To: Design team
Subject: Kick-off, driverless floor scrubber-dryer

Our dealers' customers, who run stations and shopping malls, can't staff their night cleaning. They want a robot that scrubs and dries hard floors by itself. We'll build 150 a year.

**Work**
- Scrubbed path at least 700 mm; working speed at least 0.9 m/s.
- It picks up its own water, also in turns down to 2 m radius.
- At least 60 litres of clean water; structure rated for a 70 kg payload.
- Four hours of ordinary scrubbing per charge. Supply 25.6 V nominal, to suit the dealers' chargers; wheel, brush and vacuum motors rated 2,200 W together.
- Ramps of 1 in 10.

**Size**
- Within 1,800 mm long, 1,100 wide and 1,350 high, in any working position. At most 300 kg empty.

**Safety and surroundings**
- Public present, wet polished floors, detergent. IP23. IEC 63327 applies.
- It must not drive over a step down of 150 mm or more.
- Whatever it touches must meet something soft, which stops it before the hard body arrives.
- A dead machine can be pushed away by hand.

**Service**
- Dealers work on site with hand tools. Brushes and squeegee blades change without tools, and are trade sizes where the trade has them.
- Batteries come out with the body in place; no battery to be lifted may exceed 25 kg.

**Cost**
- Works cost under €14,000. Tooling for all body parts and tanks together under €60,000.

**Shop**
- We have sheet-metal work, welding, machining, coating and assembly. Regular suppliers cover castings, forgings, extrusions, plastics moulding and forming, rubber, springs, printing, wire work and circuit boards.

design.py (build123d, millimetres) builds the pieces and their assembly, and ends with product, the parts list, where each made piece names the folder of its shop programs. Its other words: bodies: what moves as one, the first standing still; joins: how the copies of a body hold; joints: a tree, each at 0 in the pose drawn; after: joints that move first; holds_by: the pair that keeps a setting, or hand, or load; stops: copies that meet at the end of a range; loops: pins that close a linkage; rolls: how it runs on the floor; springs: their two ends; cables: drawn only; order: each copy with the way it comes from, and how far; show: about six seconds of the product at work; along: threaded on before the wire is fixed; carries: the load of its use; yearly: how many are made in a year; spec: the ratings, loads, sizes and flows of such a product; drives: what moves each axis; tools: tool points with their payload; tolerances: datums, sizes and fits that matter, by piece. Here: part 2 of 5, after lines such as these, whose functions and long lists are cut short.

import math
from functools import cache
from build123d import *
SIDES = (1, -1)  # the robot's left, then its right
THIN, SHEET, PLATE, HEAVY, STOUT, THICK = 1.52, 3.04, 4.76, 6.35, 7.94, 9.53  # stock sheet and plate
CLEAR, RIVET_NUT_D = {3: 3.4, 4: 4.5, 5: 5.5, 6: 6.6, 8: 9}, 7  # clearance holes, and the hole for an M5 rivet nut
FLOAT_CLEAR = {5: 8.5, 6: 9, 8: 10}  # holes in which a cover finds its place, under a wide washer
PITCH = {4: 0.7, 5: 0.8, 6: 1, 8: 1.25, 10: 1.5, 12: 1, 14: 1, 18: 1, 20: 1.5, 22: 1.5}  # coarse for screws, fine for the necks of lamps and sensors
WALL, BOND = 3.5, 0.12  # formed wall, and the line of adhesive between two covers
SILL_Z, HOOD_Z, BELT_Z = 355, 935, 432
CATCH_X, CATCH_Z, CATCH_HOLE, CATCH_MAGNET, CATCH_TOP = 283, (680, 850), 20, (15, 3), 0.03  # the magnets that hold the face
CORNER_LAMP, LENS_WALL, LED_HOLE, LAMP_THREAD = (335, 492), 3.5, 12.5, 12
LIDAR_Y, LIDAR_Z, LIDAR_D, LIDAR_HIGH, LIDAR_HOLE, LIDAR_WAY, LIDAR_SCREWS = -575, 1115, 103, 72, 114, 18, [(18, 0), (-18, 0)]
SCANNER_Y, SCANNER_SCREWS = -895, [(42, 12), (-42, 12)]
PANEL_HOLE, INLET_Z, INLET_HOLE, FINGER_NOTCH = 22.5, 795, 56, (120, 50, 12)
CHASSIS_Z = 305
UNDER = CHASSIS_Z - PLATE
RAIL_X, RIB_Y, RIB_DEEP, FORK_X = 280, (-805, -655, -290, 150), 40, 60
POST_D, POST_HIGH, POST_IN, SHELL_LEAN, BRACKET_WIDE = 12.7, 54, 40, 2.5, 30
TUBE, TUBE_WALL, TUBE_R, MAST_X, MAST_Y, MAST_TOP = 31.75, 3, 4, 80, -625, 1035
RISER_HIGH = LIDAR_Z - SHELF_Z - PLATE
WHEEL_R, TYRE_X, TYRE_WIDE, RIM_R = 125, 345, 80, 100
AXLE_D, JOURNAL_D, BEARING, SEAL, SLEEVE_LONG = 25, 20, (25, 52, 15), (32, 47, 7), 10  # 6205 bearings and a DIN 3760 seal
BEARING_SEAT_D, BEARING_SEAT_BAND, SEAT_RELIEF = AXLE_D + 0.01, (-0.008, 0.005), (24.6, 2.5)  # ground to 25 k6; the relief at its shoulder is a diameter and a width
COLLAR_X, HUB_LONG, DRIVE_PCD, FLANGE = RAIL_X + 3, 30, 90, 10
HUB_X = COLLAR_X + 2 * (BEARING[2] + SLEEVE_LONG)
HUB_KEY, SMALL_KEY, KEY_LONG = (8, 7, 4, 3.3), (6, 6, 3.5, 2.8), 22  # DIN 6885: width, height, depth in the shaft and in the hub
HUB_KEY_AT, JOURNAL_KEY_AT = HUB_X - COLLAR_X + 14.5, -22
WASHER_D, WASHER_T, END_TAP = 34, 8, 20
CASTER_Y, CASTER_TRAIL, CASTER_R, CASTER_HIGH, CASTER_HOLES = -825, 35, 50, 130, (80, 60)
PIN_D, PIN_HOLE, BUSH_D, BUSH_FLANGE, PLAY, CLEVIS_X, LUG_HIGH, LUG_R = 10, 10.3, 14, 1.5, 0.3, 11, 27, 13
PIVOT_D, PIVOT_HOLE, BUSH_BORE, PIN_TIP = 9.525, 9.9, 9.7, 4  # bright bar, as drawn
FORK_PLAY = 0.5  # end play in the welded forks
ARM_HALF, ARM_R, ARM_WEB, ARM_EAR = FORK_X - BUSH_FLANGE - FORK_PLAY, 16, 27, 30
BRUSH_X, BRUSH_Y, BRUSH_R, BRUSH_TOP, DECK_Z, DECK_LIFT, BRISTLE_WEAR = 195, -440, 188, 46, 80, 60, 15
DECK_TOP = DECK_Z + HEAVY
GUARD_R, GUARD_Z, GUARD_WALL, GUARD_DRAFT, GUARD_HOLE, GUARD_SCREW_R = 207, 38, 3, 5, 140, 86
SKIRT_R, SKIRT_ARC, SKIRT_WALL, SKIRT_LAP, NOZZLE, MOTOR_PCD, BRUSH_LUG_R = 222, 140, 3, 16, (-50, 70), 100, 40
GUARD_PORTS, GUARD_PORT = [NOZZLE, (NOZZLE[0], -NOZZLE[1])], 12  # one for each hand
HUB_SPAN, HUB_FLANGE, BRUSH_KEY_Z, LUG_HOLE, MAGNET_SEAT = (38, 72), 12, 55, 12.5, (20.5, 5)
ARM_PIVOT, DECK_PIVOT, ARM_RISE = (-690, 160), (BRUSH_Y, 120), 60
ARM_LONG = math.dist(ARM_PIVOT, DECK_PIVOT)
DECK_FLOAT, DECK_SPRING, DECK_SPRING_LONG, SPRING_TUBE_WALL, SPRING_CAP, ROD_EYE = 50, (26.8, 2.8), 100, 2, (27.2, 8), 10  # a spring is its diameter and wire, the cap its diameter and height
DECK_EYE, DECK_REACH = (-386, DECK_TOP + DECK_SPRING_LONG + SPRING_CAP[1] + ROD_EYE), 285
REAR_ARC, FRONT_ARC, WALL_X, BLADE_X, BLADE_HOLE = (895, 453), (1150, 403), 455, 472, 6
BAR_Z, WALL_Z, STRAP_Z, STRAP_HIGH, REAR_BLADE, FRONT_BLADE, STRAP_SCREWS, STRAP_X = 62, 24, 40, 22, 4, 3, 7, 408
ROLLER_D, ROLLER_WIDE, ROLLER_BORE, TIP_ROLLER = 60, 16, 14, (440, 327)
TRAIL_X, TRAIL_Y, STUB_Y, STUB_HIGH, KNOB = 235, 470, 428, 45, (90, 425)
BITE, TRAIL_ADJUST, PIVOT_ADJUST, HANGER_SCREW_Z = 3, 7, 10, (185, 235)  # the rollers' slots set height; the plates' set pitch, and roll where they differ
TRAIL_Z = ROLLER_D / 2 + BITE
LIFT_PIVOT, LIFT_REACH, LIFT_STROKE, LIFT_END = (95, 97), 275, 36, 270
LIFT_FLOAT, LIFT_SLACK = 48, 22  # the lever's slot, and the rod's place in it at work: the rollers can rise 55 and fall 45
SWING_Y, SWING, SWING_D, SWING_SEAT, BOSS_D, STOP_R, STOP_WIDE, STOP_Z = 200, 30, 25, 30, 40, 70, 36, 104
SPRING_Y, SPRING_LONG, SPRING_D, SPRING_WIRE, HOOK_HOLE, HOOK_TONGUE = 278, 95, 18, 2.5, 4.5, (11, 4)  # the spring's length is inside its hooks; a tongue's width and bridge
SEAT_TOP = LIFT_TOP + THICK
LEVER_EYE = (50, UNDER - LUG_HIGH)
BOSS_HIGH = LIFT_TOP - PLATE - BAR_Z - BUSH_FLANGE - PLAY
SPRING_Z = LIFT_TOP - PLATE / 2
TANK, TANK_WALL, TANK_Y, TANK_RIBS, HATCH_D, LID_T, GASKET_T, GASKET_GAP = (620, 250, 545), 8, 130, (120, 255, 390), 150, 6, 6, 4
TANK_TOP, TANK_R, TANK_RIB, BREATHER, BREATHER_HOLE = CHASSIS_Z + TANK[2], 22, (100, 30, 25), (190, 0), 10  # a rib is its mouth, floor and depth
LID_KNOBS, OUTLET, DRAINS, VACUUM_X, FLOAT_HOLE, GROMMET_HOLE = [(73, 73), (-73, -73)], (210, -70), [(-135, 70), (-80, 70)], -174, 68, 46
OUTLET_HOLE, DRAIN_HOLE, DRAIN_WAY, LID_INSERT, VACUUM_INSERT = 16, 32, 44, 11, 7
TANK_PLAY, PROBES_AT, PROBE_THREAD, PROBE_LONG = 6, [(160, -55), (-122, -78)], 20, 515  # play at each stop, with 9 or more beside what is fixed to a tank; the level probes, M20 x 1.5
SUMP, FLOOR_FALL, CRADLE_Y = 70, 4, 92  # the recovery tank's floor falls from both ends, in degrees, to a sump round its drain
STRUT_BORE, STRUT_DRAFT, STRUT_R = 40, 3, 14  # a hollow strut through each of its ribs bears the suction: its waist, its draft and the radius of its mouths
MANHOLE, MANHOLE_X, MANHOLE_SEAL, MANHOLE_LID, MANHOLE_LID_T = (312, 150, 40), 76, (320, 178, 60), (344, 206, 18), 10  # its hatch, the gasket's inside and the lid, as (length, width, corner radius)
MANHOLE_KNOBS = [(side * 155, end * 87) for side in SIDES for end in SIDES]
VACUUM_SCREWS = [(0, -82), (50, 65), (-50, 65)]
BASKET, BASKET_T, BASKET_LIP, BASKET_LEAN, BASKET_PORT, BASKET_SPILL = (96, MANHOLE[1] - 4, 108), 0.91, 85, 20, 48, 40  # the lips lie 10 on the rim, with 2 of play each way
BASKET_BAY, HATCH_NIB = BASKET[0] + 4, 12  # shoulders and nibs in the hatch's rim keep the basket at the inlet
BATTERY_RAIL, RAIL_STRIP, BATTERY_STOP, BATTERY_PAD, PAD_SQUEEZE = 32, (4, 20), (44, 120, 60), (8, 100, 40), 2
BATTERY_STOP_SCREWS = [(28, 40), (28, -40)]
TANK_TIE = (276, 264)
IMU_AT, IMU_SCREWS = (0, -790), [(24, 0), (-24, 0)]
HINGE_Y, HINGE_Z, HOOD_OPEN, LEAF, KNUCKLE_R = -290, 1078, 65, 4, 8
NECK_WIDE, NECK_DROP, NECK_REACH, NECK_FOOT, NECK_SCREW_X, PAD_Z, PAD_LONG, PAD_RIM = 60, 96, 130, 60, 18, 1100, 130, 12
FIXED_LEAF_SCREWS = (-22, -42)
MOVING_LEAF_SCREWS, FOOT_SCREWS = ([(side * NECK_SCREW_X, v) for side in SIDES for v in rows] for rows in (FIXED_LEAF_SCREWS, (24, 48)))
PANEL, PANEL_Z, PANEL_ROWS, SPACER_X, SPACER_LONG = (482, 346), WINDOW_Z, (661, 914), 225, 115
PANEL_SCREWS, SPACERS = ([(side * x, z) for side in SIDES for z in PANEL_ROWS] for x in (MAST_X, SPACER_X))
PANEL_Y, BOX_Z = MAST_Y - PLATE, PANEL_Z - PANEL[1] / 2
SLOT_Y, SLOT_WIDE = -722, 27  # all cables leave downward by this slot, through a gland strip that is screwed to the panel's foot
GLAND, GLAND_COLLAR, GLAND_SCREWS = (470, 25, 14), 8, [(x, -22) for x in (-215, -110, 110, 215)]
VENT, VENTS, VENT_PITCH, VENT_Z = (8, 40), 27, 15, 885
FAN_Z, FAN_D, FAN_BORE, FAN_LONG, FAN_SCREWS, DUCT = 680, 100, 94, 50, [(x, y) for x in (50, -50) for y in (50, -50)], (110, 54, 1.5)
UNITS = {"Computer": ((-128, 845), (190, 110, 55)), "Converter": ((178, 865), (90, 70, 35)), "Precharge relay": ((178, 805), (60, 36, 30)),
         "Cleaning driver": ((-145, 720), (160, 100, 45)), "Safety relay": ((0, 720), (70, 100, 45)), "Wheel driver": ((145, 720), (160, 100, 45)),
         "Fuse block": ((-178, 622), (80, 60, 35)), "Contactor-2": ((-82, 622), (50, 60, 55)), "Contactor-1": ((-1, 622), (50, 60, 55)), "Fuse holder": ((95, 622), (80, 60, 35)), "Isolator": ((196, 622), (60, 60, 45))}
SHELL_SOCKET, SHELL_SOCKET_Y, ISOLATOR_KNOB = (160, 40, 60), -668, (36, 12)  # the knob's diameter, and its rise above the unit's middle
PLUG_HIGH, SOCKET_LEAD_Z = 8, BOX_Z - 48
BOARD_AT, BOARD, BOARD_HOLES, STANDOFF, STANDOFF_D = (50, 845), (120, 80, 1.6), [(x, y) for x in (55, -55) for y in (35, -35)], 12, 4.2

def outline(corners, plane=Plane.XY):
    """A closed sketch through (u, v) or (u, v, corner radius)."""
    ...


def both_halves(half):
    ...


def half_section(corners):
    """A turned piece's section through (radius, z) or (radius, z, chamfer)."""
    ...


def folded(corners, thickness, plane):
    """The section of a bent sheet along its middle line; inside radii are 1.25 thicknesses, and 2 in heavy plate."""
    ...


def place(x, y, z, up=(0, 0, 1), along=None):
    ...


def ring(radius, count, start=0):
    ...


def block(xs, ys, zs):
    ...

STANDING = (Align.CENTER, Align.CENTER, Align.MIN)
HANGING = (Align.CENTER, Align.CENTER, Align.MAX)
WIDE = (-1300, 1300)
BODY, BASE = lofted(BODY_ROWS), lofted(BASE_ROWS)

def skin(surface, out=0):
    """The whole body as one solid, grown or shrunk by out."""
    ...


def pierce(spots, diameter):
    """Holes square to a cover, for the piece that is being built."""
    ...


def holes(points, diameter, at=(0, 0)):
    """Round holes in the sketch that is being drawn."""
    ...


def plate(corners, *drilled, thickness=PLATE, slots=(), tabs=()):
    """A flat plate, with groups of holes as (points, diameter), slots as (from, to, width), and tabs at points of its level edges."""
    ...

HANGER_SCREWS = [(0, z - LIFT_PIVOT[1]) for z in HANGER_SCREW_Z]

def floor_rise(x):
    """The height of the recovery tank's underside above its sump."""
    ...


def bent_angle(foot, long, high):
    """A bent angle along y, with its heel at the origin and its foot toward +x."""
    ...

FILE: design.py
def tube(long, nuts):
    """Square tube along z, with holes for rivet nuts in its -y wall."""
    with BuildPart() as piece:
        with BuildSketch():
            RectangleRounded(TUBE, TUBE, TUBE_R)
            RectangleRounded(TUBE - 2 * TUBE_WALL, TUBE - 2 * TUBE_WALL, TUBE_R - TUBE_WALL, mode=Mode.SUBTRACT)
        extrude(amount=long)
        with Locations(*[place(0, -TUBE / 2, z, (0, -1, 0)) for z in nuts]):
            Hole(RIVET_NUT_D / 2, 2 * TUBE_WALL)
    return piece.part


MAST_LONG, REACH_LONG = MAST_TOP - UNDER, HINGE_Y - 10 - MAST_Y
MAST_HOLES = [z - UNDER for z in PANEL_ROWS]
REACH_HOLES = [HINGE_Y + y - MAST_Y for y in FIXED_LEAF_SCREWS]


def make_mast():
    return tube(MAST_LONG, MAST_HOLES)


def make_mast_arm():
    return tube(REACH_LONG, REACH_HOLES)


def make_lidar_shelf():
    half = MAST_X + 6
    return plate([(-half, -42, 4), (half, -42, 4), (half, 42, 4), (-half, 42, 4)], (LIDAR_SCREWS, CLEAR[5]), ([(0, 0)], LIDAR_WAY))


# ---- What stands on the chassis ----

POST_LONG, POST_TAP = POST_HIGH + HEAVY, 18


def make_post():
    """Welded into its bracket; its foot is tapped."""
    with BuildPart() as post:
        revolve(half_section([(0, POST_TAP), (6 / 2, POST_TAP), (6 / 2, 0), (POST_D / 2, 0, 0.4), (POST_D / 2, POST_LONG, 0.4), (0, POST_LONG)]), Axis.Z)
    return post.part


def make_shell_bracket():
    lean, high = math.tan(math.radians(SHELL_LEAN)), 50
    with BuildPart() as bracket:
        extrude(folded([(-POST_IN - 15, HEAVY / 2), (-HEAVY / 2 + high / 2 * lean, HEAVY / 2), (-HEAVY / 2 - high / 2 * lean, high)], HEAVY, Plane.XZ), BRACKET_WIDE / 2, both=True)
        with Locations((-POST_IN, 0, HEAVY)):
            Hole((POST_D + 0.2) / 2, HEAVY)
    return bracket.part


def make_magnet_keeper():
    """Bonded behind a hole in the front shell, which locates the face's magnet; a gauge sets its depth from the outer face."""
    top, flange = CATCH_TOP - CATCH_MAGNET[1], -WALL - 0.35
    with BuildPart() as keeper:
        revolve(half_section([(0, flange - 4), (15, flange - 4, 0.4), (15, flange), (9, flange), (9, top, 0.3), (0, top)]), Axis.Z)
    return keeper.part


def make_lidar_riser():
    with BuildPart() as riser:
        revolve(half_section([(LIDAR_WAY / 2, 0), (28, 0, 0.5), (28, RISER_HIGH - 10), (LIDAR_D / 2, RISER_HIGH - 10, 0.5), (LIDAR_D / 2, RISER_HIGH, 0.5), (LIDAR_WAY / 2, RISER_HIGH)]), Axis.Z)
        with Locations(*LIDAR_SCREWS):
            Hole(CLEAR[5] / 2)
    return riser.part


def unit_holes(size):
    """An electrical unit is screwed down by a flange at each end."""
    ys = (size[1] / 2 - 10, 10 - size[1] / 2) if size[1] > 80 else (0,)
    return [(side * (size[0] / 2 + 7), y) for side in SIDES for y in ys]


PANEL_FOOT = MAST_Y - SLOT_Y - SLOT_WIDE / 2
SOCKET_TAPS = [place(x, -PANEL[1] / 2, MAST_Y - SHELL_SOCKET_Y, (0, -1, 0)) for x, y in unit_holes(SHELL_SOCKET)]
GLAND_TAPS = [place(x, -PANEL[1] / 2, MAST_Y - SLOT_Y + y, (0, -1, 0)) for x, y in GLAND_SCREWS]


def make_electrical_panel():
    """The back and the floor of the electrical box, and the units' heat sink."""
    low = (PLATE - PANEL[1]) / 2
    with BuildPart() as panel:
        extrude(folded([(PANEL[1] / 2, PLATE / 2), (low, PLATE / 2), (low, PANEL_FOOT)], PLATE, Plane.YZ), PANEL[0] / 2, both=True)
        for points, (x, z), diameter in [(PANEL_SCREWS, (0, 0), CLEAR[5]), (SPACERS, (0, 0), 5), (BOARD_HOLES, BOARD_AT, STANDOFF_D), *((unit_holes(size), at, 4) for at, size in UNITS.values())]:
            with Locations(*[(x + u, z + v - PANEL_Z, PLATE) for u, v in points]):
                Hole(diameter / 2, PLATE)
        with Locations(*SOCKET_TAPS, *GLAND_TAPS):
            Hole(4 / 2, PLATE)
    return panel.part


def make_box_cover():
    """Laps the panel's top and sides, and leaves by the window. Its origin is on its inner face."""
    half, top, low = PANEL[0] / 2 + 1 + THIN / 2, PANEL[1] / 2 + 1 + THIN / 2, (THIN - PANEL[1]) / 2
    deep, lip, face, relief = -SPACER_LONG - 3, PANEL_Y - SPACER_LONG - SLOT_Y + SLOT_WIDE / 2, THIN / 2, 3 * THIN
    (x, z), _ = UNITS["Isolator"]
    with BuildPart() as cover:
        extrude(folded([(-half, deep), (-half, face), (half, face), (half, deep)], THIN, Plane.XZ), -low - relief, both=True)
        extrude(folded([(low, lip), (low, face), (top, face), (top, deep)], THIN, Plane.YZ), half - relief, both=True)
        with BuildSketch():
            with Locations(*[(u, v - PANEL_Z) for u, v in SPACERS]):
                Circle(CLEAR[5] / 2)
            with Locations((x, z + ISOLATOR_KNOB[1] - PANEL_Z)):
                Circle(ISOLATOR_KNOB[0] / 2 + 2)
            with Locations((0, FAN_Z - PANEL_Z)):
                Circle(FAN_BORE / 2)
                with Locations(*FAN_SCREWS):
                    Circle(CLEAR[5] / 2)
            with Locations((0, VENT_Z - PANEL_Z)):
                with GridLocations(VENT_PITCH, 0, VENTS, 1):
                    SlotOverall(VENT[1], VENT[0], rotation=90)
        extrude(amount=THIN, mode=Mode.SUBTRACT)
    return cover.part


def make_control_board():
    with BuildPart() as board:
        with BuildSketch():
            Rectangle(*BOARD[:2])
            holes(BOARD_HOLES, 3.2)
        extrude(amount=BOARD[2])
    return board.part


def make_clamp_bar():
    half = TANK_TIE[1]
    with BuildPart() as bar:
        extrude(folded([(-15, 22), (-15, SHEET / 2), (15, SHEET / 2), (15, 22)], SHEET, Plane.YZ), half + 15, both=True)
        with Locations((half, 0, SHEET), (-half, 0, SHEET)):
            Hole(CLEAR[8] / 2, SHEET)
    return bar.part


def make_battery_stop():
    """One at each end of the rails presses the packs together through a sponge pad."""
    with BuildPart() as stop:
        add(bent_angle(*BATTERY_STOP))
        with Locations(*BATTERY_STOP_SCREWS):
            Hole(FLOAT_CLEAR[6] / 2)
    return stop.part


def make_gooseneck():
    """Reaches from the hinge under the band's edge and up to the hood. Its origin is on the hinge's axis."""
    start = KNUCKLE_R + HEAVY / 2
    foot = PAD_Z - HINGE_Z - HEAVY / 2
    with BuildPart() as neck:
        extrude(folded([(start, -12), (start, -NECK_DROP), (NECK_REACH, -NECK_DROP), (NECK_REACH, foot), (NECK_REACH + NECK_FOOT, foot)], HEAVY, Plane.YZ), NECK_WIDE / 2, both=True)
        with Locations(*[place(x, start, z, (0, 1, 0)) for x, z in MOVING_LEAF_SCREWS]):
            Cylinder(5 / 2, 2 * HEAVY, mode=Mode.SUBTRACT)
        with Locations(*[(x, NECK_REACH + y, foot) for x, y in FOOT_SCREWS]):
            Cylinder(FLOAT_CLEAR[5] / 2, 2 * HEAVY, mode=Mode.SUBTRACT)
    return neck.part


PAD_INSERTS = [place(side * MAST_X + x, HINGE_Y + NECK_REACH + y, PAD_Z, (0, 0, -1)) for side in SIDES for x, y in FOOT_SCREWS]


def make_hood_pad():
    """Bonded under the hood; both goosenecks are screwed to it."""
    with BuildPart() as pad:
        with BuildSketch(Plane.XY.offset(PAD_Z)):
            with Locations((0, HINGE_Y + NECK_REACH + PAD_LONG / 2 + 3)):
                RectangleRounded(2 * MAST_X + NECK_WIDE, PAD_LONG, 6)
                RectangleRounded(2 * MAST_X - NECK_WIDE, PAD_LONG - 2 * PAD_RIM, 6, mode=Mode.SUBTRACT)
                with Locations((0, (NECK_FOOT - PAD_RIM) / 2)):
                    RectangleRounded(2 * MAST_X + NECK_WIDE - 2 * PAD_RIM, PAD_LONG - NECK_FOOT - PAD_RIM, 6, mode=Mode.SUBTRACT)
        extrude(amount=40)
        add(skin(BODY, -WALL - BOND), mode=Mode.INTERSECT)
        with Locations(*PAD_INSERTS):
            Hole(6 / 2, 12)
    return pad.part


# ---- Drive wheels. Each turns about its own z, which points out of the robot. ----

def keyway(key, shaft):
    """A hub's keyway along +x, right through the piece that is being built."""
    with Locations((0, 0, 0)):
        Box(shaft / 2 + key[3], key[0], 400, align=(Align.MIN, Align.CENTER, Align.CENTER), mode=Mode.SUBTRACT)


def key_seat(key, shaft, z):
    """A round-ended seat on the +x side of the shaft that is being built."""
    with BuildSketch(Plane.YZ.offset(shaft / 2 - key[2])) as slot:
        with Locations((0, z)):
            SlotOverall(KEY_LONG, key[0], rotation=90)
    extrude(slot.sketch, key[1], mode=Mode.SUBTRACT)


def make_tyre():
    with BuildPart() as tyre:
        revolve(outline([(RIM_R + 0.05, -TYRE_WIDE / 2, 2), (WHEEL_R, -TYRE_WIDE / 2, 12), (WHEEL_R, TYRE_WIDE / 2, 12), (RIM_R + 0.05, TYRE_WIDE / 2, 2)], Plane.XZ), Axis.Z)
    return tyre.part


def make_wheel_hub():
    inner, outer = (TYRE_X + side * (TYRE_WIDE / 2 - 1) - HUB_X for side in (-1, 1))
    with BuildPart() as hub:
        revolve(half_section([(AXLE_D / 2, 0, 0.5), (RIM_R - 14, 0), (RIM_R - 10, inner), (RIM_R, inner, 1), (RIM_R, outer, 1), (80, outer), (76, outer - 4), (60, outer - 4),
                              (50, HUB_LONG), (AXLE_D / 2, HUB_LONG, 0.5)]), Axis.Z)
        keyway(HUB_KEY, AXLE_D)
    return hub.part


AXLE_SEAT, AXLE_END = 2 * BEARING[2] + SLEEVE_LONG, HUB_X + HUB_LONG - 1 - COLLAR_X


def make_axle():
    slip, journal = (AXLE_D - 0.03) / 2, (JOURNAL_D - 0.03) / 2
    seat, relief, run_out = BEARING_SEAT_D / 2, SEAT_RELIEF[0] / 2, SEAT_RELIEF[1]
    with BuildPart() as axle:
        revolve(half_section([(0, -38), (journal, -38, 0.8), (journal, -3), (15.5, -3, 0.3), (15.5, 0, 0.3), (relief, 0), (relief, run_out), (seat, run_out), (seat, AXLE_SEAT),
                              (slip, AXLE_SEAT + 1), (slip, AXLE_END, 0.8), (4, AXLE_END), (4, AXLE_END - END_TAP), (0, AXLE_END - END_TAP)]), Axis.Z)
        key_seat(HUB_KEY, AXLE_D, HUB_KEY_AT)
        key_seat(SMALL_KEY, JOURNAL_D, JOURNAL_KEY_AT)
    return axle.part


def make_bearing_housing():
    shoulder, long = COLLAR_X + AXLE_SEAT - RAIL_X, HUB_X - RAIL_X - 1
    with BuildPart() as housing:
        revolve(half_section([(BEARING[1] / 2, 0, 0.6), (54, 0, 0.5), (54, FLANGE, 0.5), (33, FLANGE), (33, long, 1), (SEAL[1] / 2, long, 0.6), (SEAL[1] / 2, shoulder), (BEARING[1] / 2, shoulder)]), Axis.Z)
        with Locations(*ring(DRIVE_PCD / 2, 4, 45)):
            Hole(CLEAR[8] / 2)
    return housing.part


def make_axle_sleeve():  # between the bearings, and under the seal's lip
    with BuildPart() as sleeve:
        revolve(half_section([(AXLE_D / 2 + 0.05, 0), (SEAL[0] / 2, 0, 0.4), (SEAL[0] / 2, SLEEVE_LONG, 0.4), (AXLE_D / 2 + 0.05, SLEEVE_LONG)]), Axis.Z)
    return sleeve.part


def make_end_washer():
    with BuildPart() as washer:
        revolve(half_section([(CLEAR[8] / 2, 0), (WASHER_D / 2, 0, 0.4), (WASHER_D / 2, WASHER_T, 0.4), (CLEAR[8] / 2, WASHER_T)]), Axis.Z)
    return washer.part


# ---- Pivots

PIVOT_SPAN, CLEVIS_SPAN = 2 * (FORK_X + PLATE), TUBE
CLIP_GROOVE = (8, 1.05)  # DIN 6799


def pin_tip(d, span):
    """A pin's section from just past the span, over the clip's groove, to its end."""
    groove = span + FORK_PLAY
    return [(d / 2, groove), (CLIP_GROOVE[0] / 2, groove), (CLIP_GROOVE[0] / 2, groove + CLIP_GROOVE[1]), (d / 2, groove + CLIP_GROOVE[1]), (d / 2, groove + PIN_TIP, 0.8), (0, groove + PIN_TIP)]


def make_pivot_pin():
    tip = pin_tip(PIVOT_D, PIVOT_SPAN)
    with BuildPart() as pin:
        revolve(half_section([*((c[0], PIVOT_SPAN - c[1], *c[2:]) for c in tip[::-1]), *tip]), Axis.Z)
    return pin.part


def make_clevis_pin():
    d = PIN_D - 0.1
    with BuildPart() as pin:
        revolve(half_section([(0, -3), (7.5, -3, 0.5), (7.5, 0), (d / 2, 0), *pin_tip(d, CLEVIS_SPAN)]), Axis.Z)
    return pin.part


def bush(bore, outside, long):
    with BuildPart() as piece:
        revolve(half_section([(bore / 2, -BUSH_FLANGE), (outside / 2 + 4, -BUSH_FLANGE), (outside / 2 + 4, 0), (outside / 2 + 0.04, 0), (outside / 2 + 0.04, long, 0.4), (bore / 2, long)]), Axis.Z)
    return piece.part


def make_pivot_bush():
    return bush(BUSH_BORE, BUSH_D, 8)


def make_swing_bush():
    return bush(SWING_D + 0.2, SWING_SEAT, 18)


def channel(web_to, eyes):
    """A lift arm: a channel along y whose flanges run on into round ears, with a bush seat at each eye."""
    x, z = ARM_HALF - PLATE / 2, ARM_WEB - PLATE / 2
    with BuildPart() as arm:
        extrude(folded([(-x, -ARM_R), (-x, z), (x, z), (x, -ARM_R)], PLATE, Plane.XZ.offset(-ARM_EAR)), web_to - ARM_EAR, dir=(0, 1, 0))
        with BuildSketch(Plane.YZ.offset(x), Plane.YZ.offset(-x)):
            SlotCenterPoint((max(*eyes, 2 * ARM_EAR) / 2, 0), (0, 0), 2 * ARM_R)
            holes([(y, 0) for y in eyes], BUSH_D)
        extrude(amount=PLATE / 2, both=True)
    return arm.part


# ---- Brush deck ----

def make_deck_arm():
    return channel(ARM_LONG - ARM_EAR, (0, ARM_LONG))


NOZZLES = [(side * (BRUSH_X + NOZZLE[0]), NOZZLE[1]) for side in SIDES]


def make_deck_plate():
    with BuildPart() as deck:
        with BuildSketch():
            Rectangle(2 * BRUSH_X, 164)
            with Locations((BRUSH_X, 0), (-BRUSH_X, 0)):
                Circle(104)
            fillet(vertices().filter_by(lambda v: abs(v.X) < BRUSH_X and abs(v.Y) > 1), 40)
            for side in SIDES:
                holes([(0, 0)], 60.4, (side * BRUSH_X, 0))
                holes(ring(MOTOR_PCD / 2, 4, 45), CLEAR[8], (side * BRUSH_X, 0))
                holes(ring(GUARD_SCREW_R, 4), 5, (side * BRUSH_X, 0))
            holes(NOZZLES, 10)
            holes([(0, DECK_EYE[0] - BRUSH_Y)], 8)  # drains the spring tube
        extrude(amount=HEAVY)
    return deck.part


def make_deck_post():
    foot = DECK_TOP - DECK_PIVOT[1]
    return plate([(-40, foot), (40, foot), (18, ARM_RISE + 18, 16), (-18, ARM_RISE + 18, 16)], ([(0, 0), (0, ARM_RISE)], PIVOT_HOLE))


SPRING_TUBE_EYE = DECK_EYE[1] - DECK_TOP
SPRING_TUBE_LONG, SPRING_TUBE_R = SPRING_TUBE_EYE + LUG_R, 3


def make_spring_tube():
    """Guides the pressure spring. The rod's pin lifts the deck at the top of the slots, and presses the spring as it goes down them."""
    with BuildPart() as piece:
        with BuildSketch():
            RectangleRounded(TUBE, TUBE, SPRING_TUBE_R)
            RectangleRounded(TUBE - 2 * SPRING_TUBE_WALL, TUBE - 2 * SPRING_TUBE_WALL, SPRING_TUBE_R - SPRING_TUBE_WALL, mode=Mode.SUBTRACT)
        extrude(amount=SPRING_TUBE_LONG)
        with BuildSketch(Plane.YZ):
            SlotCenterPoint((0, SPRING_TUBE_EYE - DECK_FLOAT / 2), (0, SPRING_TUBE_EYE), PIN_HOLE)
        extrude(amount=TUBE, both=True, mode=Mode.SUBTRACT)
    return piece.part


def make_spring_cap():
    """Lies between the rod's eye and the spring; its spigot stands in the coil."""
    r, spigot = SPRING_CAP[0] / 2, DECK_SPRING[0] / 2 - DECK_SPRING[1] - 0.3
    with BuildPart() as cap:
        revolve(half_section([(CLEAR[8] / 2, -8), (spigot, -8, 1), (spigot, 0), (r, 0, 0.4), (r, SPRING_CAP[1], 0.4), (CLEAR[8] / 2, SPRING_CAP[1])]), Axis.Z)
    return cap.part


def coil(outside, wire, long):
    with BuildPart() as spring:
        Cylinder(outside / 2, long, align=STANDING)
        Hole(outside / 2 - wire)
    return spring.part


def make_pressure_spring():
    return coil(*DECK_SPRING, DECK_SPRING_LONG)


def guard_section(inset, below=0):
    """Half of the guard's dome, filled; below lengthens its wall."""
    lean, high = math.tan(math.radians(GUARD_DRAFT)), DECK_Z - GUARD_Z
    return outline([(0, -high - below), (GUARD_R - inset + below * lean, -high - below), (GUARD_R - inset - (high - inset) * lean, -inset, 16 - inset), (0, -inset)], Plane.XZ)


RIVET_HOLE, RIVET_ANGLES = 4.2, (-63, -21, 21, 63)
SKIRT_RIVETS = [Rot(0, 0, angle) * Pos(GUARD_R, 0, GUARD_Z) * Rot(0, 90 - GUARD_DRAFT, 0) * Pos(-SKIRT_LAP / 2, 0, SKIRT_WALL - 0.03) for angle in RIVET_ANGLES]


def make_brush_guard():
    with BuildPart() as guard:
        revolve(guard_section(0), Axis.Z)
        revolve(guard_section(GUARD_WALL, 5), Axis.Z, mode=Mode.SUBTRACT)
        split(bisect_by=Plane.YZ.offset(2 - BRUSH_X))
        with BuildSketch():
            Circle(GUARD_HOLE / 2)
            with Locations(*ring(GUARD_SCREW_R, 4)):
                Circle(CLEAR[5] / 2)
            with Locations(*GUARD_PORTS):
                Circle(GUARD_PORT / 2)
        extrude(amount=-2 * GUARD_WALL, mode=Mode.SUBTRACT)
        pierce([Pos(0, 0, -DECK_Z) * spot for spot in SKIRT_RIVETS], RIVET_HOLE)
    return guard.part


SKIRT_INSIDE = [(SKIRT_R - SKIRT_WALL, 2), (GUARD_R + 0.1, GUARD_Z), (GUARD_R + 0.1 - SKIRT_LAP * math.tan(math.radians(GUARD_DRAFT)), GUARD_Z + SKIRT_LAP)]


def skirt_blank():
    with BuildPart() as skirt:
        revolve(outline([*SKIRT_INSIDE, *((r + SKIRT_WALL, z) for r, z in SKIRT_INSIDE[::-1])], Plane.XZ.rotated((0, 0, -SKIRT_ARC / 2))), Axis.Z, SKIRT_ARC)
    return skirt.part


def make_skirt():
    with BuildPart() as skirt:
        add(skirt_blank())
        pierce(SKIRT_RIVETS, RIVET_HOLE)
    return skirt.part


BRUSH_LUGS, BRUSH_MAGNETS = ring(BRUSH_LUG_R, 3, 60), ring(BRUSH_LUG_R, 3)


def make_brush_hub():
    (low, high), r = (z - BRUSH_TOP for z in HUB_SPAN), JOURNAL_D / 2
    with BuildPart() as hub:
        revolve(half_section([(r, low, 0.5), (25, low, 2), (25, 0), (55, 0, 0.5), (55, HUB_FLANGE, 0.5), (22, HUB_FLANGE), (22, high, 0.5), (r, high, 0.5)]), Axis.Z)
        with Locations(*BRUSH_LUGS):
            Hole(LUG_HOLE / 2)
        with Locations(*BRUSH_MAGNETS):
            Cylinder(MAGNET_SEAT[0] / 2, MAGNET_SEAT[1], align=STANDING, mode=Mode.SUBTRACT)
        keyway(SMALL_KEY, JOURNAL_D)
    return hub.part


# ---- Squeegee ----

SWING_AT, LIFT_LONG = SWING_Y - LIFT_PIVOT[0], LIFT_END - LIFT_PIVOT[0]
BAR_UNDER = BAR_Z - STOUT


def make_pivot_plate():
    """Carries one end of the lift arm's pin, and slides up and down its hanger."""
    top = HANGER_SCREWS[1][1] + PIVOT_ADJUST + 15
    return plate([(-20, -18, 17), (20, -18, 17), (20, top, 8), (-20, top, 8)], ([(0, 0)], PIVOT_HOLE), slots=[((0, v - PIVOT_ADJUST), (0, v + PIVOT_ADJUST), CLEAR[8]) for u, v in HANGER_SCREWS])


def make_lift_arm():
    hook, (wide, bridge) = SPRING_Y - LIFT_PIVOT[0], HOOK_TONGUE
    with BuildPart() as arm:
        add(channel(LIFT_LONG, (0,)))
        extrude(outline([(-wide / 2, LIFT_LONG), (wide / 2, LIFT_LONG), (wide / 2, hook + bridge, 4), (-wide / 2, hook + bridge, 4)], Plane.XY.offset(ARM_WEB)), -PLATE)
        with BuildSketch(Plane.XY.offset(ARM_WEB)):
            with Locations((0, SWING_AT)):
                Circle(SWING_D / 2 + 0.15)
            with Locations((0, hook - HOOK_HOLE / 2)):  # the centring spring hooks in here
                Circle(HOOK_HOLE / 2)
        extrude(amount=-PLATE, mode=Mode.SUBTRACT)
    return arm.part


def make_swing_seat():
    """Doubles the lift arm's web under the swing pin and the levers, against a foot on the bar."""
    front, rear = ARM_EAR + 5 - SWING_AT, LIFT_END - SWING_Y - 12
    return plate(both_halves([(42, front, 8), (42, rear, 8)]), ([(0, 0)], SWING_D + 0.3), thickness=THICK)


def make_lift_lever():
    """The pin lifts at the front of the slot; further back it leaves the squeegee to follow the floor on its rollers."""
    foot, pivot = SEAT_TOP - LEVER_EYE[1], LIFT_PIVOT[0] - LEVER_EYE[0]
    return plate([(pivot + ARM_EAR + 10, foot), (pivot + SWING_AT - 24, foot), (LIFT_FLOAT + LUG_R, LUG_R, 12), (-LUG_R - 14, LUG_R, 9)], slots=[((0, 0), (LIFT_FLOAT, 0), PIN_HOLE)])


SWING_PIN_LONG = SEAT_TOP - BAR_Z + BUSH_FLANGE + PLAY


def make_swing_pin():
    r = (SWING_D - 0.05) / 2
    with BuildPart() as swing_pin:
        revolve(half_section([(0, -8), (BOSS_D / 2, -8, 0.5), (BOSS_D / 2, 0), (r, 0), (r, SWING_PIN_LONG, 0.6), (4, SWING_PIN_LONG), (4, SWING_PIN_LONG - END_TAP), (0, SWING_PIN_LONG - END_TAP)]), Axis.Z)
    return swing_pin.part


def make_swing_boss():
    with BuildPart() as boss:
        revolve(half_section([(SWING_SEAT / 2, 0, 0.4), (BOSS_D / 2, 0, 0.5), (BOSS_D / 2, BOSS_HIGH, 0.5), (SWING_SEAT / 2, BOSS_HIGH, 0.4)]), Axis.Z)
    return boss.part


def make_stop_finger():
    """Welded to the boss; at each end of the swing its tip meets a flange of the lift arm."""
    with BuildPart() as finger:
        with BuildSketch():
            Circle(BOSS_D / 2 + 9)
            SlotCenterPoint((0, -STOP_R / 2), (0, 0), STOP_WIDE)
            holes([(0, 0)], BOSS_D + 0.3)
        extrude(amount=STOUT)
    return finger.part


def make_spring_post():
    """Stands on the follower arm; its origin is where the spring's hook bears."""
    foot, (wide, bridge) = BAR_Z + THICK - SPRING_Z, HOOK_TONGUE
    return plate([(-8, foot), (24, foot), (22, wide / 2, 8), (-bridge, wide / 2, 4), (-bridge, -wide / 2, 4), (9, -wide / 2, 3)], ([(HOOK_HOLE / 2, 0)], HOOK_HOLE))


def make_follower_arm():
    """Its open slots let the squeegee break away in a collision."""
    knob, stub, end = KNOB[1] - SWING_Y, STUB_Y - SWING_Y, KNOB[1] - SWING_Y + 20
    with BuildPart() as arm:
        with BuildSketch():
            add(outline(both_halves([(42, -36, 34), (44, 125, 80), (KNOB[0] + 25, knob - 25, 15), (KNOB[0] + 25, end, 8)])))
            holes([(0, 0)], BOSS_D + 0.3)
            for x, y, wide in ((KNOB[0], knob, CLEAR[8]), (-KNOB[0], knob, CLEAR[8]), (0, stub, 50)):
                SlotCenterPoint((x, y + 30), (x, y), wide, mode=Mode.SUBTRACT)
        extrude(amount=THICK)
    return arm.part


def on_arc(arc, radius, x, z=0):
    """A place on a circle about the centre of a squeegee wall; its z points back and its y up."""
    angle = math.asin(x / arc[0])
    way = (math.sin(angle), math.cos(angle), 0)
    return place(radius * way[0], radius * way[1] - arc[0], z, way, (-way[1], way[0], 0))


def strap_angles(arc):
    half = math.asin(STRAP_X / arc[0])
    return [half * (2 * k / (STRAP_SCREWS - 1) - 1) for k in range(STRAP_SCREWS)]


def strap_spots(arc, radius):
    return [on_arc(arc, radius, arc[0] * math.sin(angle), STRAP_Z) for angle in strap_angles(arc)]

def bowed(arc, near, far, half_x, low, high, hole):
    """A strip bowed about the wall's centre, from near to far behind the blade's seat, with the strap screws' holes."""
    half = math.degrees(math.asin(half_x / arc[0]))
    start = Plane((0, -arc[0], 0), x_dir=(math.sin(math.radians(half)), math.cos(math.radians(half)), 0), z_dir=(math.cos(math.radians(half)), -math.sin(math.radians(half)), 0))
    with BuildPart() as strip:
        revolve(outline([(arc[0] + near, low), (arc[0] + far, low), (arc[0] + far, high), (arc[0] + near, high)], start), Axis((0, -arc[0], 0), (0, 0, 1)), 2 * half)
        pierce(strap_spots(arc, arc[0]), hole)
    return strip.part


def make_rear_wall():
    return bowed(REAR_ARC, -HEAVY, 0, WALL_X, WALL_Z, BAR_UNDER, 5)


def make_front_wall():
    return bowed(FRONT_ARC, 0, HEAVY, WALL_X, WALL_Z, BAR_UNDER, 5)


def make_rear_strap():
    return bowed(REAR_ARC, REAR_BLADE, REAR_BLADE + THIN, WALL_X - 5, STRAP_Z - STRAP_HIGH / 2, STRAP_Z + STRAP_HIGH / 2, CLEAR[5])


def make_front_strap():
    return bowed(FRONT_ARC, -FRONT_BLADE - THIN, -FRONT_BLADE, WALL_X - 5, STRAP_Z - STRAP_HIGH / 2, STRAP_Z + STRAP_HIGH / 2, CLEAR[5])


def blade(arc, near, far, notches):
    """A rubber blade whose ends slope out to the floor; notches let the water in."""
    high = BAR_UNDER - 0.5
    with BuildPart() as piece:
        add(bowed(arc, near, far, BLADE_X, 0, high, BLADE_HOLE))
        for side in SIDES:
            extrude(outline([(-side * 6, -12), (-side * 6, high + 12), (side * 22, high + 12)], Plane(on_arc(arc, arc[0], side * BLADE_X))), 10, both=True, mode=Mode.SUBTRACT)
        for x in notches:
            with Locations(on_arc(arc, arc[0], x)):
                Box(6, 20, 20, mode=Mode.SUBTRACT)
    return piece.part


def make_rear_blade():
    return blade(REAR_ARC, 0, REAR_BLADE, ())


def make_front_blade():
    return blade(FRONT_ARC, -FRONT_BLADE, 0, range(-350, 351, 140))


def make_squeegee_bar():
    with BuildPart() as bar:
        with BuildSketch():
            with Locations((0, REAR_ARC[1] - REAR_ARC[0])):
                Circle(REAR_ARC[0] + 6)
            with Locations((0, FRONT_ARC[1] - FRONT_ARC[0])):
                Circle(FRONT_ARC[0] - 6, mode=Mode.SUBTRACT)
            Rectangle(2 * (WALL_X + 4), 1000, align=(Align.CENTER, Align.MIN), mode=Mode.INTERSECT)
            fillet(vertices().filter_by(lambda v: abs(v.X) > WALL_X), 3)
            holes([(0, STUB_Y)], 34)
            holes([(side * KNOB[0], KNOB[1]) for side in SIDES], 8)
            holes([(side * TIP_ROLLER[0], TIP_ROLLER[1]) for side in SIDES], 6)
        extrude(amount=STOUT)
    return bar.part


def make_suction_stub():  # takes a 38 mm hose
    with BuildPart() as stub:
        revolve(half_section([(17, 0), (19, 0), (19, STUB_HIGH, 0.8), (17, STUB_HIGH)]), Axis.Z)
    return stub.part


def make_trail_lug():
    bar = BAR_Z - TRAIL_Z
    return plate([(-80, bar), (-32, bar, 4), (-12, -18, 10), (13, -18, 11), (12, bar + 22, 25), (-70, bar + 22, 10)], slots=[((0, -TRAIL_ADJUST), (0, TRAIL_ADJUST), CLEAR[6])], thickness=HEAVY)


def make_roller():
    with BuildPart() as roller:
        revolve(half_section([(ROLLER_BORE / 2, 0, 0.4), (ROLLER_D / 2, 0, 3), (ROLLER_D / 2, ROLLER_WIDE, 3), (ROLLER_BORE / 2, ROLLER_WIDE, 0.4)]), Axis.Z)
    return roller.part


SPINDLE_HIGH = ROLLER_WIDE + 3


def make_roller_spindle():
    r, neck = (ROLLER_BORE - 0.2) / 2, ROLLER_WIDE + 2 * PLAY
    with BuildPart() as spindle:
        revolve(half_section([(CLEAR[6] / 2, 0), (r, 0, 0.4), (r, neck), (11, neck), (11, SPINDLE_HIGH, 0.6), (CLEAR[6] / 2, SPINDLE_HIGH)]), Axis.Z)
    return spindle.part


def make_centring_spring():
    return coil(SPRING_D, SPRING_WIRE, SPRING_LONG)


# ---- Tanks

def tank_ribs(inset):
    """The corners of a broad wall, which is ribbed against the water and the suction; the ribs' flanks fall at 54 degrees, and rinse clean."""
    y, deep = TANK[1] / 2 - inset, TANK_RIB[2]
    slide = inset * math.tan(math.atan2(2 * deep, TANK_RIB[0] - TANK_RIB[1]) / 2)  # keeps the wall even through each rib
    mouth, floor = (wide / 2 + slide for wide in TANK_RIB[:2])
    return [corner for z in TANK_RIBS for corner in ((y, z - mouth, 36 - inset), (y - deep, z - floor, 20 + inset), (y - deep, z + floor, 20 + inset), (y, z + mouth, 36 - inset))]


def solution_body(inset=0):
    """The solution tank, shrunk by inset."""
    y, top = TANK[1] / 2 - inset, TANK[2] - inset
    with BuildPart() as body:
        extrude(outline(both_halves([(y, inset, 30 - inset), *tank_ribs(inset), (y, top, 30 - inset)]), Plane.YZ), TANK[0] / 2 - inset, both=True)
        fillet([edge for end in (0, -1) for edge in faces().sort_by(Axis.X)[end].edges()], TANK_R - inset)
    return body.part


def recovery_body(inset=0):
    """The recovery tank with its sloping floor and the struts that keep its broad walls apart at 17 kPa, shrunk by inset."""
    x, y, top = TANK[0] / 2 - inset, TANK[1] / 2 - inset, TANK[2] - inset
    sump = [(DRAINS[1][0] + side * SUMP / 2, inset, 150 - inset) for side in (-1, 1)]
    waist, flare = STRUT_BORE / 2 + inset, TANK[1] * math.tan(math.radians(STRUT_DRAFT))
    with BuildPart() as body:
        extrude(outline(both_halves([(y, -TANK_R), *tank_ribs(inset), (y, top + TANK_R)]), Plane.YZ), TANK[0], both=True)
        extrude(outline([(-x, top), (-x, floor_rise(-x) + inset), *sump, (x, floor_rise(x) + inset), (x, top)], Plane.XZ), TANK[1], both=True, mode=Mode.INTERSECT)
        narrow_faces = faces().filter_by(lambda face: abs(face.center().Y) < 1)
        fillet([edge for edge in narrow_faces.edges() if abs(edge.center().Y) > 1 or abs(edge.center().X) > x - 1], TANK_R - inset)
        with Locations(*[place(0, 0, z, (0, end, 0)) for z in TANK_RIBS for end in SIDES]):
            Cone(waist, waist + flare, TANK[1], align=STANDING, mode=Mode.SUBTRACT)
        fillet([edge for edge in faces().filter_by(GeomType.CONE).edges() if all(abs(end.Y) > 1 for end in edge.vertices())], STRUT_R - inset)
    return body.part


def tank(body, top_holes, floor_holes):
    """A moulded tank with its holes, as (points, diameter)."""
    with BuildPart() as piece:
        add(body())
        add(body(TANK_WALL), mode=Mode.SUBTRACT)
        for z, groups in ((TANK[2], top_holes), (0, floor_holes)):
            for points, diameter in groups:
                with Locations(*[(x, y, z) for x, y in points]):
                    Cylinder(diameter / 2, 4 * TANK_WALL, mode=Mode.SUBTRACT)
    return piece.part


def make_solution_tank():
    return tank(solution_body, [([(0, 0)], HATCH_D), (LID_KNOBS, LID_INSERT), (PROBES_AT[:1], PROBE_THREAD), ([BREATHER], BREATHER_HOLE)], [([OUTLET], OUTLET_HOLE), (DRAINS[:1], DRAIN_HOLE)])


MANHOLE_INSERTS, VACUUM_INSERTS = ([(middle + x, y) for x, y in points] for middle, points in ((MANHOLE_X, MANHOLE_KNOBS), (VACUUM_X, VACUUM_SCREWS)))


def manhole():
    """The recovery tank's hatch, with the basket's bay at its right end."""
    (long, wide, radius), bay = MANHOLE, BASKET_BAY / 2
    rim, nib = wide / 2, wide / 2 - HATCH_NIB
    half = [(MANHOLE_X - long / 2, nib, 24), (-bay, nib, 3), (-bay, rim, 7), (bay, rim, 7), (bay, nib, 3), (bay + 10, nib, 5), (bay + 28, rim, 10), (MANHOLE_X + long / 2, rim, radius)]
    return outline([*half, *((x, -y, r) for x, y, r in half[::-1])], Plane.XY.offset(TANK[2]))


def make_recovery_tank():
    with BuildPart() as piece:
        add(tank(recovery_body, [([(VACUUM_X, 0)], FLOAT_HOLE), (MANHOLE_INSERTS, LID_INSERT), (VACUUM_INSERTS, VACUUM_INSERT), (PROBES_AT[1:], PROBE_THREAD)], [(DRAINS[1:], DRAIN_HOLE)]))
        extrude(manhole(), -2 * TANK_WALL, mode=Mode.SUBTRACT)
        with Locations(place(0, TANK[1] / 2, INLET_Z - CHASSIS_Z, (0, 1, 0))):
            Cylinder(GROMMET_HOLE / 2, 4 * TANK_WALL, mode=Mode.SUBTRACT)
    return piece.part


def make_tank_lid():
    with BuildPart() as lid:
        with BuildSketch():
            Circle(93)
            SlotCenterPoint((0, 0), LID_KNOBS[0], 40)
            holes(LID_KNOBS, CLEAR[8])
        extrude(amount=LID_T)
    return lid.part


def make_recovery_lid():
    with BuildPart() as lid:
        with BuildSketch():
            RectangleRounded(*MANHOLE_LID)
            holes(MANHOLE_KNOBS, FLOAT_CLEAR[8])
        extrude(amount=MANHOLE_LID_T)
    return lid.part


def make_recovery_gasket():
    (long, wide, radius), band = MANHOLE_SEAL, 10
    with BuildPart() as piece:
        with BuildSketch():
            RectangleRounded(long + 2 * band, wide + 2 * band, radius + band)
            RectangleRounded(long, wide, radius, mode=Mode.SUBTRACT)
        extrude(amount=GASKET_T)
    return piece.part


def gasket(bore, outside):
    with BuildPart() as piece:
        with BuildSketch():
            Circle(outside / 2)
            holes([(0, 0)], bore)
        extrude(amount=GASKET_T)
    return piece.part


def make_lid_gasket():
    return gasket(168, 184)


def make_vacuum_gasket():
    return gasket(96, 136)


def make_debris_basket():
    """Fills its bay in the hatch and hangs by its lips. The leaning wall slips over the inlet's tip as it goes down; the wrong way round, the basket stands on the inlet and the lid won't shut."""
    (wide, long, deep), t, lean = BASKET, BASKET_T, math.tan(math.radians(BASKET_LEAN))
    x, y, floor, port = (wide - t) / 2, (long - t) / 2, t / 2 - deep, INLET_Z - TANK_TOP
    heel = y - deep * lean
    with BuildPart() as basket:
        extrude(folded([(-x, -BASKET_SPILL), (-x, floor), (x, floor), (x, -BASKET_SPILL)], t, Plane.XZ), long / 2 - 3, both=True)
        extrude(outline([(-y, 0), (-y, -deep), (heel - 3, -deep), (heel - 3, floor + 6), (y - 5, 0)], Plane.YZ), wide, both=True, mode=Mode.INTERSECT)
        extrude(folded([(-BASKET_LIP, t / 2), (-y, t / 2), (-y, floor), (heel, floor), (y, t / 2), (BASKET_LIP, t / 2)], t, Plane.YZ), wide / 2 - 3, both=True)
        chamfer([edge for end in (0, -1) for edge in edges().filter_by(Axis.Z).group_by(Axis.Y)[end]], 9)
        pierce([Pos(0, y + port * lean, port) * Rot(90 - BASKET_LEAN, 0, 0)], BASKET_PORT)
        with BuildSketch(Plane((0, (heel - y) / 2, floor))):
            with GridLocations(13, 13, 6, 7):
                Circle(3)
        extrude(amount=t, both=True, mode=Mode.SUBTRACT)
    return basket.part


# ---- Standard parts ----

CAP_HEAD = {4: (7, 3), 5: (8.5, 4), 6: (10, 5), 8: (13, 6)}  # ISO 4762: head and key
BUTTON_HEAD = {3: (5.7, 1.65, 2), 5: (9.5, 2.75, 3)}  # ISO 7380: head, height and key


def socket(key, top, deep):
    with BuildSketch(Plane.XY.offset(top)) as hexagon:
        RegularPolygon(key / 2, 6, major_radius=False)
    extrude(hexagon.sketch, -deep, mode=Mode.SUBTRACT)


@cache
def cap_screw(d, long):
    head, key = CAP_HEAD[d]
    with BuildPart() as screw:
        revolve(half_section([(0, -long), (d / 2, -long, 0.5), (d / 2, 0), (head / 2, 0), (head / 2, d, d / 10), (0, d)]), Axis.Z)
        socket(key, d, 0.55 * d)
    return screw.part


@cache
def button_screw(d, long):
    head, high, key = BUTTON_HEAD[d]
    with BuildPart() as screw:
        revolve(half_section([(0, -long), (d / 2, -long, 0.4), (d / 2, 0), (head / 2, 0), (head / 2, 0.15 * high), (0.4 * head, 0.6 * high), (0.21 * head, high), (0, high)]), Axis.Z)
        socket(key, high, 0.6 * high)
    return screw.part


WIDE_WASHER = {5: (15, 1.2), 6: (18, 1.6)}  # ISO 7093


@cache
def washer_screw(head, d, long):
    """A screw with a captive wide washer; its origin is under the washer."""
    wide, thick = WIDE_WASHER[d]
    with BuildPart() as screw:
        Cylinder(wide / 2, thick, align=STANDING)
        with Locations((0, 0, thick)):
            add(head(d, long))
    return screw.part


def make_thumb_screw():
    with BuildPart() as screw:
        revolve(half_section([(0, -12), (2.5, -12, 0.4), (2.5, 0), (5, 0), (5, 3), (8, 3, 0.5), (8, 9, 1), (0, 9)]), Axis.Z)
    return screw.part


@cache
def annulus(bore, outside, low, high):
    with BuildPart() as piece:
        with BuildSketch(Plane.XY.offset(low)):
            Circle(outside / 2)
            if bore:
                holes([(0, 0)], bore)
        extrude(amount=high - low)
    return piece.part


NUTS = {5: (8, 4.7, 7.4, 6.2), 6: (10, 5.2, 9.4, 7), 8: (13, 6.8, 12, 9.2)}  # across flats and height; the same of the locking collar


@cache
def hex_nut(d, locking=False):
    flats, high, collar, top = NUTS[d]
    with BuildPart() as nut:
        with BuildSketch():
            RegularPolygon(flats / 2, 6, major_radius=False)
        extrude(amount=high)
        if locking:
            Cylinder(collar / 2, top, align=STANDING)
        Hole(d / 2)
    return nut.part


def make_spacer():
    with BuildPart() as spacer:
        with BuildSketch():
            RegularPolygon(8 / 2, 6, major_radius=False)
        extrude(amount=SPACER_LONG)
        Cylinder(5 / 2, 7, align=HANGING)
        tapped([(0, 0)], SPACER_LONG, 5, -12)
    return spacer.part


def make_rivet():
    grip, head = SKIRT_WALL + GUARD_WALL, (3.5, 2.4)
    with BuildPart() as rivet:
        with BuildSketch(Plane.XZ):
            with BuildLine():
                RadiusArc((0, head[1]), (head[0], 0), 4)
                Polyline((head[0], 0), (2, 0), (2, -grip), (head[0], -grip))
                RadiusArc((head[0], -grip), (0, -grip - head[1]), 4)
                Line((0, -grip - head[1]), (0, head[1]))
            make_face()
        revolve(axis=Axis.Z)
    return rivet.part


def make_e_clip():
    with BuildPart() as clip:
        add(annulus(CLIP_GROOVE[0], 16, 0, 1))
        Box(10, 7, 4, align=(Align.MIN, Align.CENTER, Align.CENTER), mode=Mode.SUBTRACT)
    return clip.part


def parallel_key(key):
    """Lies in its seat's place: x across the shaft, z along it."""
    with BuildPart() as piece:
        with BuildSketch(Plane.YZ):
            SlotOverall(KEY_LONG, key[0], rotation=90)
        extrude(amount=key[1])
    return piece.part


def make_star_knob():
    with BuildPart() as knob:
        with BuildSketch(Plane.XY.offset(12)):
            Circle(20)
            holes(ring(23, 7), 13)
        extrude(amount=12)
        revolve(half_section([(0, -20), (4, -20, 0.6), (4, 0), (9, 0), (9, 12), (0, 12)]), Axis.Z)
    return knob.part


# ---- Bought units, by their outsides ----

def stack(steps, bore=0):
    """A round unit along z from (diameter, from, to)."""
    with BuildPart() as unit:
        for d, low, high in steps:
            with Locations((0, 0, low)):
                Cylinder(d / 2, high - low, align=STANDING)
        if bore:
            Hole(bore / 2)
    return unit.part


def tapped(points, z, d, deep):
    """Blind holes that go deep (up, if positive) from z in the unit that is being built."""
    with Locations(*[(x, y, z) for x, y in points]):
        Cylinder(d / 2, abs(deep), align=STANDING if deep > 0 else HANGING, mode=Mode.SUBTRACT)


def threads(points, z, d, deep, male=False):
    return [{"male": male, "d": d, "pitch": PITCH[d], "from": [x, y, z], "to": [x, y, z + deep]} for x, y in points]


SPIGOT = COLLAR_X - RAIL_X + STOUT - 0.5  # leaves the bearings 0.5 of end play


BRAKE_LEVER = (92, -225, 6)  # its eye's reach, its place along the motor, and its thickness


def make_wheel_gearmotor():  # spigot, planetary gearbox, motor, brake with its release lever, and encoder
    with BuildPart() as unit:
        add(stack([(BEARING[1] - 0.05, 0, SPIGOT), (108, -20, 0), (96, -85, -20), (76, -236, -200), (58, -263, -236)]))
        with BuildSketch(Plane.XY.offset(-85)):
            RectangleRounded(80, 80, 10)
        extrude(amount=-115)
        with Locations((0, 48, -170)):
            Box(34, 20, 40)
        with BuildSketch(Plane.XY.offset(BRAKE_LEVER[1])):
            SlotCenterPoint((0, BRAKE_LEVER[0] / 2), (0, 0), 16)
        extrude(amount=BRAKE_LEVER[2] / 2, both=True)
        tapped([(0, 0)], SPIGOT, 45, -5)
        tapped([(0, 0)], SPIGOT, 34.4, -45.5)
        tapped(ring(DRIVE_PCD / 2, 4, 45), 0, 8, -16)
    return unit.part


def make_wheel_gearmotor_output():  # a keyed hollow shaft
    with BuildPart() as output:
        add(annulus(JOURNAL_D, 34, -45.5, -3.5))
        keyway(SMALL_KEY, JOURNAL_D)
    return output.part


def make_brush_gearmotor():
    with BuildPart() as unit:
        add(stack([(60, -HEAVY, 0), (136, 0, 18), (124, 18, 60)]))
        with BuildSketch(Plane.XY.offset(60)):
            RegularPolygon(66, 8, major_radius=False, rotation=22.5)
        extrude(amount=76)
        chamfer(faces().sort_by(Axis.Z)[-1].edges(), 6)
        with Locations((0, 72, 100)):
            Box(36, 20, 30)
        tapped([(0, 0)], -HEAVY, 25.4, 30)
        tapped(ring(MOTOR_PCD / 2, 4, 45), 0, 8, 16)
    return unit.part


def make_brush_gearmotor_shaft():
    with BuildPart() as shaft:
        add(stack([(JOURNAL_D - 0.03, HUB_SPAN[0] + 1, HUB_SPAN[1]), (25, HUB_SPAN[1], DECK_Z + 29.8)]))
        key_seat(SMALL_KEY, JOURNAL_D, BRUSH_KEY_Z)
        tapped([(0, 0)], HUB_SPAN[0] + 1, 8, 19)
    return shaft.part


def make_brush():
    with BuildPart() as brush:
        revolve(half_section([(25.2, 28), (112, 28), (108, 0), (BRUSH_X - 1, 0), (BRUSH_R - 4, 28), (BRUSH_R, 28), (BRUSH_R, BRUSH_TOP, 4), (25.2, BRUSH_TOP)]), Axis.Z)
        add(annulus(0, 110, BRUSH_TOP - 2, BRUSH_TOP), mode=Mode.SUBTRACT)
        add(annulus(136, 208, BRUSH_TOP - 8, BRUSH_TOP), mode=Mode.SUBTRACT)
        with Locations(*ring(math.hypot(*NOZZLE), 8)):  # the trough catches the water, which drops through these
            Hole(12)
    return brush.part


def make_brush_keeper():  # the steel ring that the hub's magnets hold
    with BuildPart() as keeper:
        add(annulus(50.4, 110, BRUSH_TOP - 2, BRUSH_TOP))
        with Locations(*[(x, y, BRUSH_TOP) for x, y in BRUSH_LUGS]):
            Cylinder(6, 10, align=STANDING)
    return keeper.part


def make_actuator():  # eye at the origin, rod along +z
    with BuildPart() as case:
        extrude(outline([(-11, 23), (-11, -11, 10.5), (11, -11, 10.5), (11, 23)], Plane.YZ), CLEVIS_X - PLAY, both=True)
        with BuildSketch(Plane.XY.offset(23)):
            SlotCenterPoint((0, 21), (0, 0), 42)
        extrude(amount=37)
        add(annulus(20.4, 36, 60, 200))
        with Locations((0, 42, 60)):
            Cylinder(20, 95, align=STANDING)
        Cylinder(PIN_D / 2, 30, rotation=(0, 90, 0), mode=Mode.SUBTRACT)
    return case.part


def make_actuator_rod():
    with BuildPart() as rod:
        add(stack([(20, -163, -12)]))
        extrude(outline([(-10, -12), (10, -12), (10, ROD_EYE, 9.5), (-10, ROD_EYE, 9.5)], Plane.YZ), CLEVIS_X - PLAY, both=True)
        Cylinder(PIN_D / 2, 30, rotation=(0, 90, 0), mode=Mode.SUBTRACT)
    return rod.part


def make_caster_plate():
    with BuildPart() as top:
        with BuildSketch():
            RectangleRounded(98, 78, 8)
            with GridLocations(*CASTER_HOLES, 2, 2):
                Circle(CLEAR[8] / 2, mode=Mode.SUBTRACT)
        extrude(amount=-4)
        add(stack([(68, -11, -4), (20, -19, -11), (30, -22, -19)]))
    return top.part


def make_caster_fork():
    axle = CASTER_R - CASTER_HIGH
    with BuildPart() as fork:
        add(annulus(20.2, 68, -18.9, -11.1))
        for side in SIDES:
            extrude(outline([(-22, -18), (22, -18), (CASTER_TRAIL + 16, axle - 14, 12), (CASTER_TRAIL - 16, axle - 14, 12)], Plane.YZ.offset(side * 25)), 1.75, both=True)
        with Locations((0, CASTER_TRAIL, axle)):
            Cylinder(6, 50, rotation=(0, 90, 0))
        with Locations(*[place(side * 26.75, CASTER_TRAIL, axle, (side, 0, 0)) for side in SIDES]):
            Cylinder(9, 6, align=STANDING)
    return fork.part


def make_caster_wheel():
    with BuildPart() as wheel:
        revolve(outline([(6.05, -23), (14, -23), (16, -14), (34, -14), (37, -20), (CASTER_R, -20, 8), (CASTER_R, 20, 8), (37, 20), (34, 14), (16, 14), (14, 23), (6.05, 23)], Plane.XZ), Axis.Z)
    return wheel.part


def make_lidar():
    with BuildPart() as lidar:
        add(stack([(LIDAR_D, 0, 16), (LIDAR_D - 3, 16, LIDAR_HIGH - 17)]))
        tapped(LIDAR_SCREWS, 0, 5, 10)
    return lidar.part


def make_lidar_cap():
    with BuildPart() as cap:
        revolve(outline([(0, LIDAR_HIGH - 17), (LIDAR_D / 2, LIDAR_HIGH - 17), (LIDAR_D / 2, LIDAR_HIGH, 6), (0, LIDAR_HIGH)], Plane.XZ), Axis.Z)
    return cap.part


def flanged(size, points, high, d=4):
    """A unit's mounting flange, with clearance holes."""
    with BuildPart() as flange:
        with BuildSketch():
            RectangleRounded(*size, 4)
            holes(points, CLEAR[d])
        extrude(amount=high)
    return flange.part


def make_scanner():
    with BuildPart() as scanner:
        add(flanged((96, 60), SCANNER_SCREWS, 4))
        add(stack([(72, 0, 14), (68, 14, 42)]))
    return scanner.part


def make_inertial_sensor():
    with BuildPart() as sensor:
        add(flanged((60, 36), IMU_SCREWS, 4))
        Box(36, 36, 20, align=STANDING)
    return sensor.part


def electrical_unit(size, fins=0):
    """A cased unit on its flange, with a plug strip along its lower edge."""
    with BuildPart() as unit:
        add(flanged((size[0] + 28, size[1]), unit_holes(size), 4))
        Box(*size, align=STANDING)
        fillet(faces().sort_by(Axis.Z)[-1].edges(), 3)
        with Locations((0, 16 - size[1] / 2, size[2])):
            Box(size[0] - 12, 20, PLUG_HIGH, align=STANDING)
        if fins:
            with Locations((0, 32, size[2])):
                with GridLocations((size[0] - 24) / (fins - 1), 0, fins, 1):
                    Box(6, size[1], 16, mode=Mode.SUBTRACT)
    return unit.part


def make_isolator():  # its knob stands out of the box's cover
    size, (knob, rise) = UNITS["Isolator"][1], ISOLATOR_KNOB
    with BuildPart() as isolator:
        add(electrical_unit(size))
        with Locations((0, rise)):
            add(stack([(12, size[2], SPACER_LONG - 6), (knob, SPACER_LONG - 6, SPACER_LONG + 6)]))
        with Locations((0, rise, SPACER_LONG + 6)):
            Box(10, knob - 4, 18, align=STANDING)
    return isolator.part


def make_cable_gland():
    """Two bars close on a slit grommet round each cable; their collar lines the slot. Drawn as one"""
    long, wide, _ = GLAND
    with BuildPart() as gland:
        Box(*GLAND, align=STANDING)
        with BuildSketch():
            Rectangle(long, 30, align=(Align.CENTER, Align.MAX))
            holes(GLAND_SCREWS, CLEAR[4])
        extrude(amount=4)
        Box(long, wide, GLAND_COLLAR, align=HANGING)
        with Locations((0, 0, 3)):
            Box(long - 5, wide - 5, 2 * GLAND_COLLAR, align=HANGING, mode=Mode.SUBTRACT)
        for x, d in cables_in_slot():
            with Locations((x, 0)):
                Hole(d / 2)
    return gland.part


def make_fan():  # its blades and guard are left out
    with BuildPart() as fan:
        add(flanged((120, 120), FAN_SCREWS, 4, 5))
        Cylinder(FAN_D / 2, FAN_LONG, align=STANDING)
        Hole(FAN_BORE / 2)
        Cylinder(20, 30, align=STANDING)
        with PolarLocations(0, 2, angular_range=180):
            Box(FAN_D - 2, 5, 4, align=STANDING)
    return fan.part


def make_air_duct():
    """Pushes onto the fan and hangs down to the sill. Its origin is on the fan's mouth."""
    wide, deep, wall = DUCT
    with BuildPart() as duct:
        add(block((-wide / 2, wide / 2), (SILL_Z - FAN_Z, wide / 2), (0, deep)))
        add(block((wall - wide / 2, wide / 2 - wall), (WIDE[0], wide / 2 - wall), (wall, deep - wall)), mode=Mode.SUBTRACT)
        add(annulus(FAN_D - 0.08, FAN_D + 2 * wall, -30, 0))
        Cylinder(FAN_BORE / 2, 4 * wall, mode=Mode.SUBTRACT)
    return duct.part


def make_cover_switch():  # on only while it reads its cover's tag
    return stack([(22, -24, -0.3), (LAMP_THREAD, -0.3, 3)])
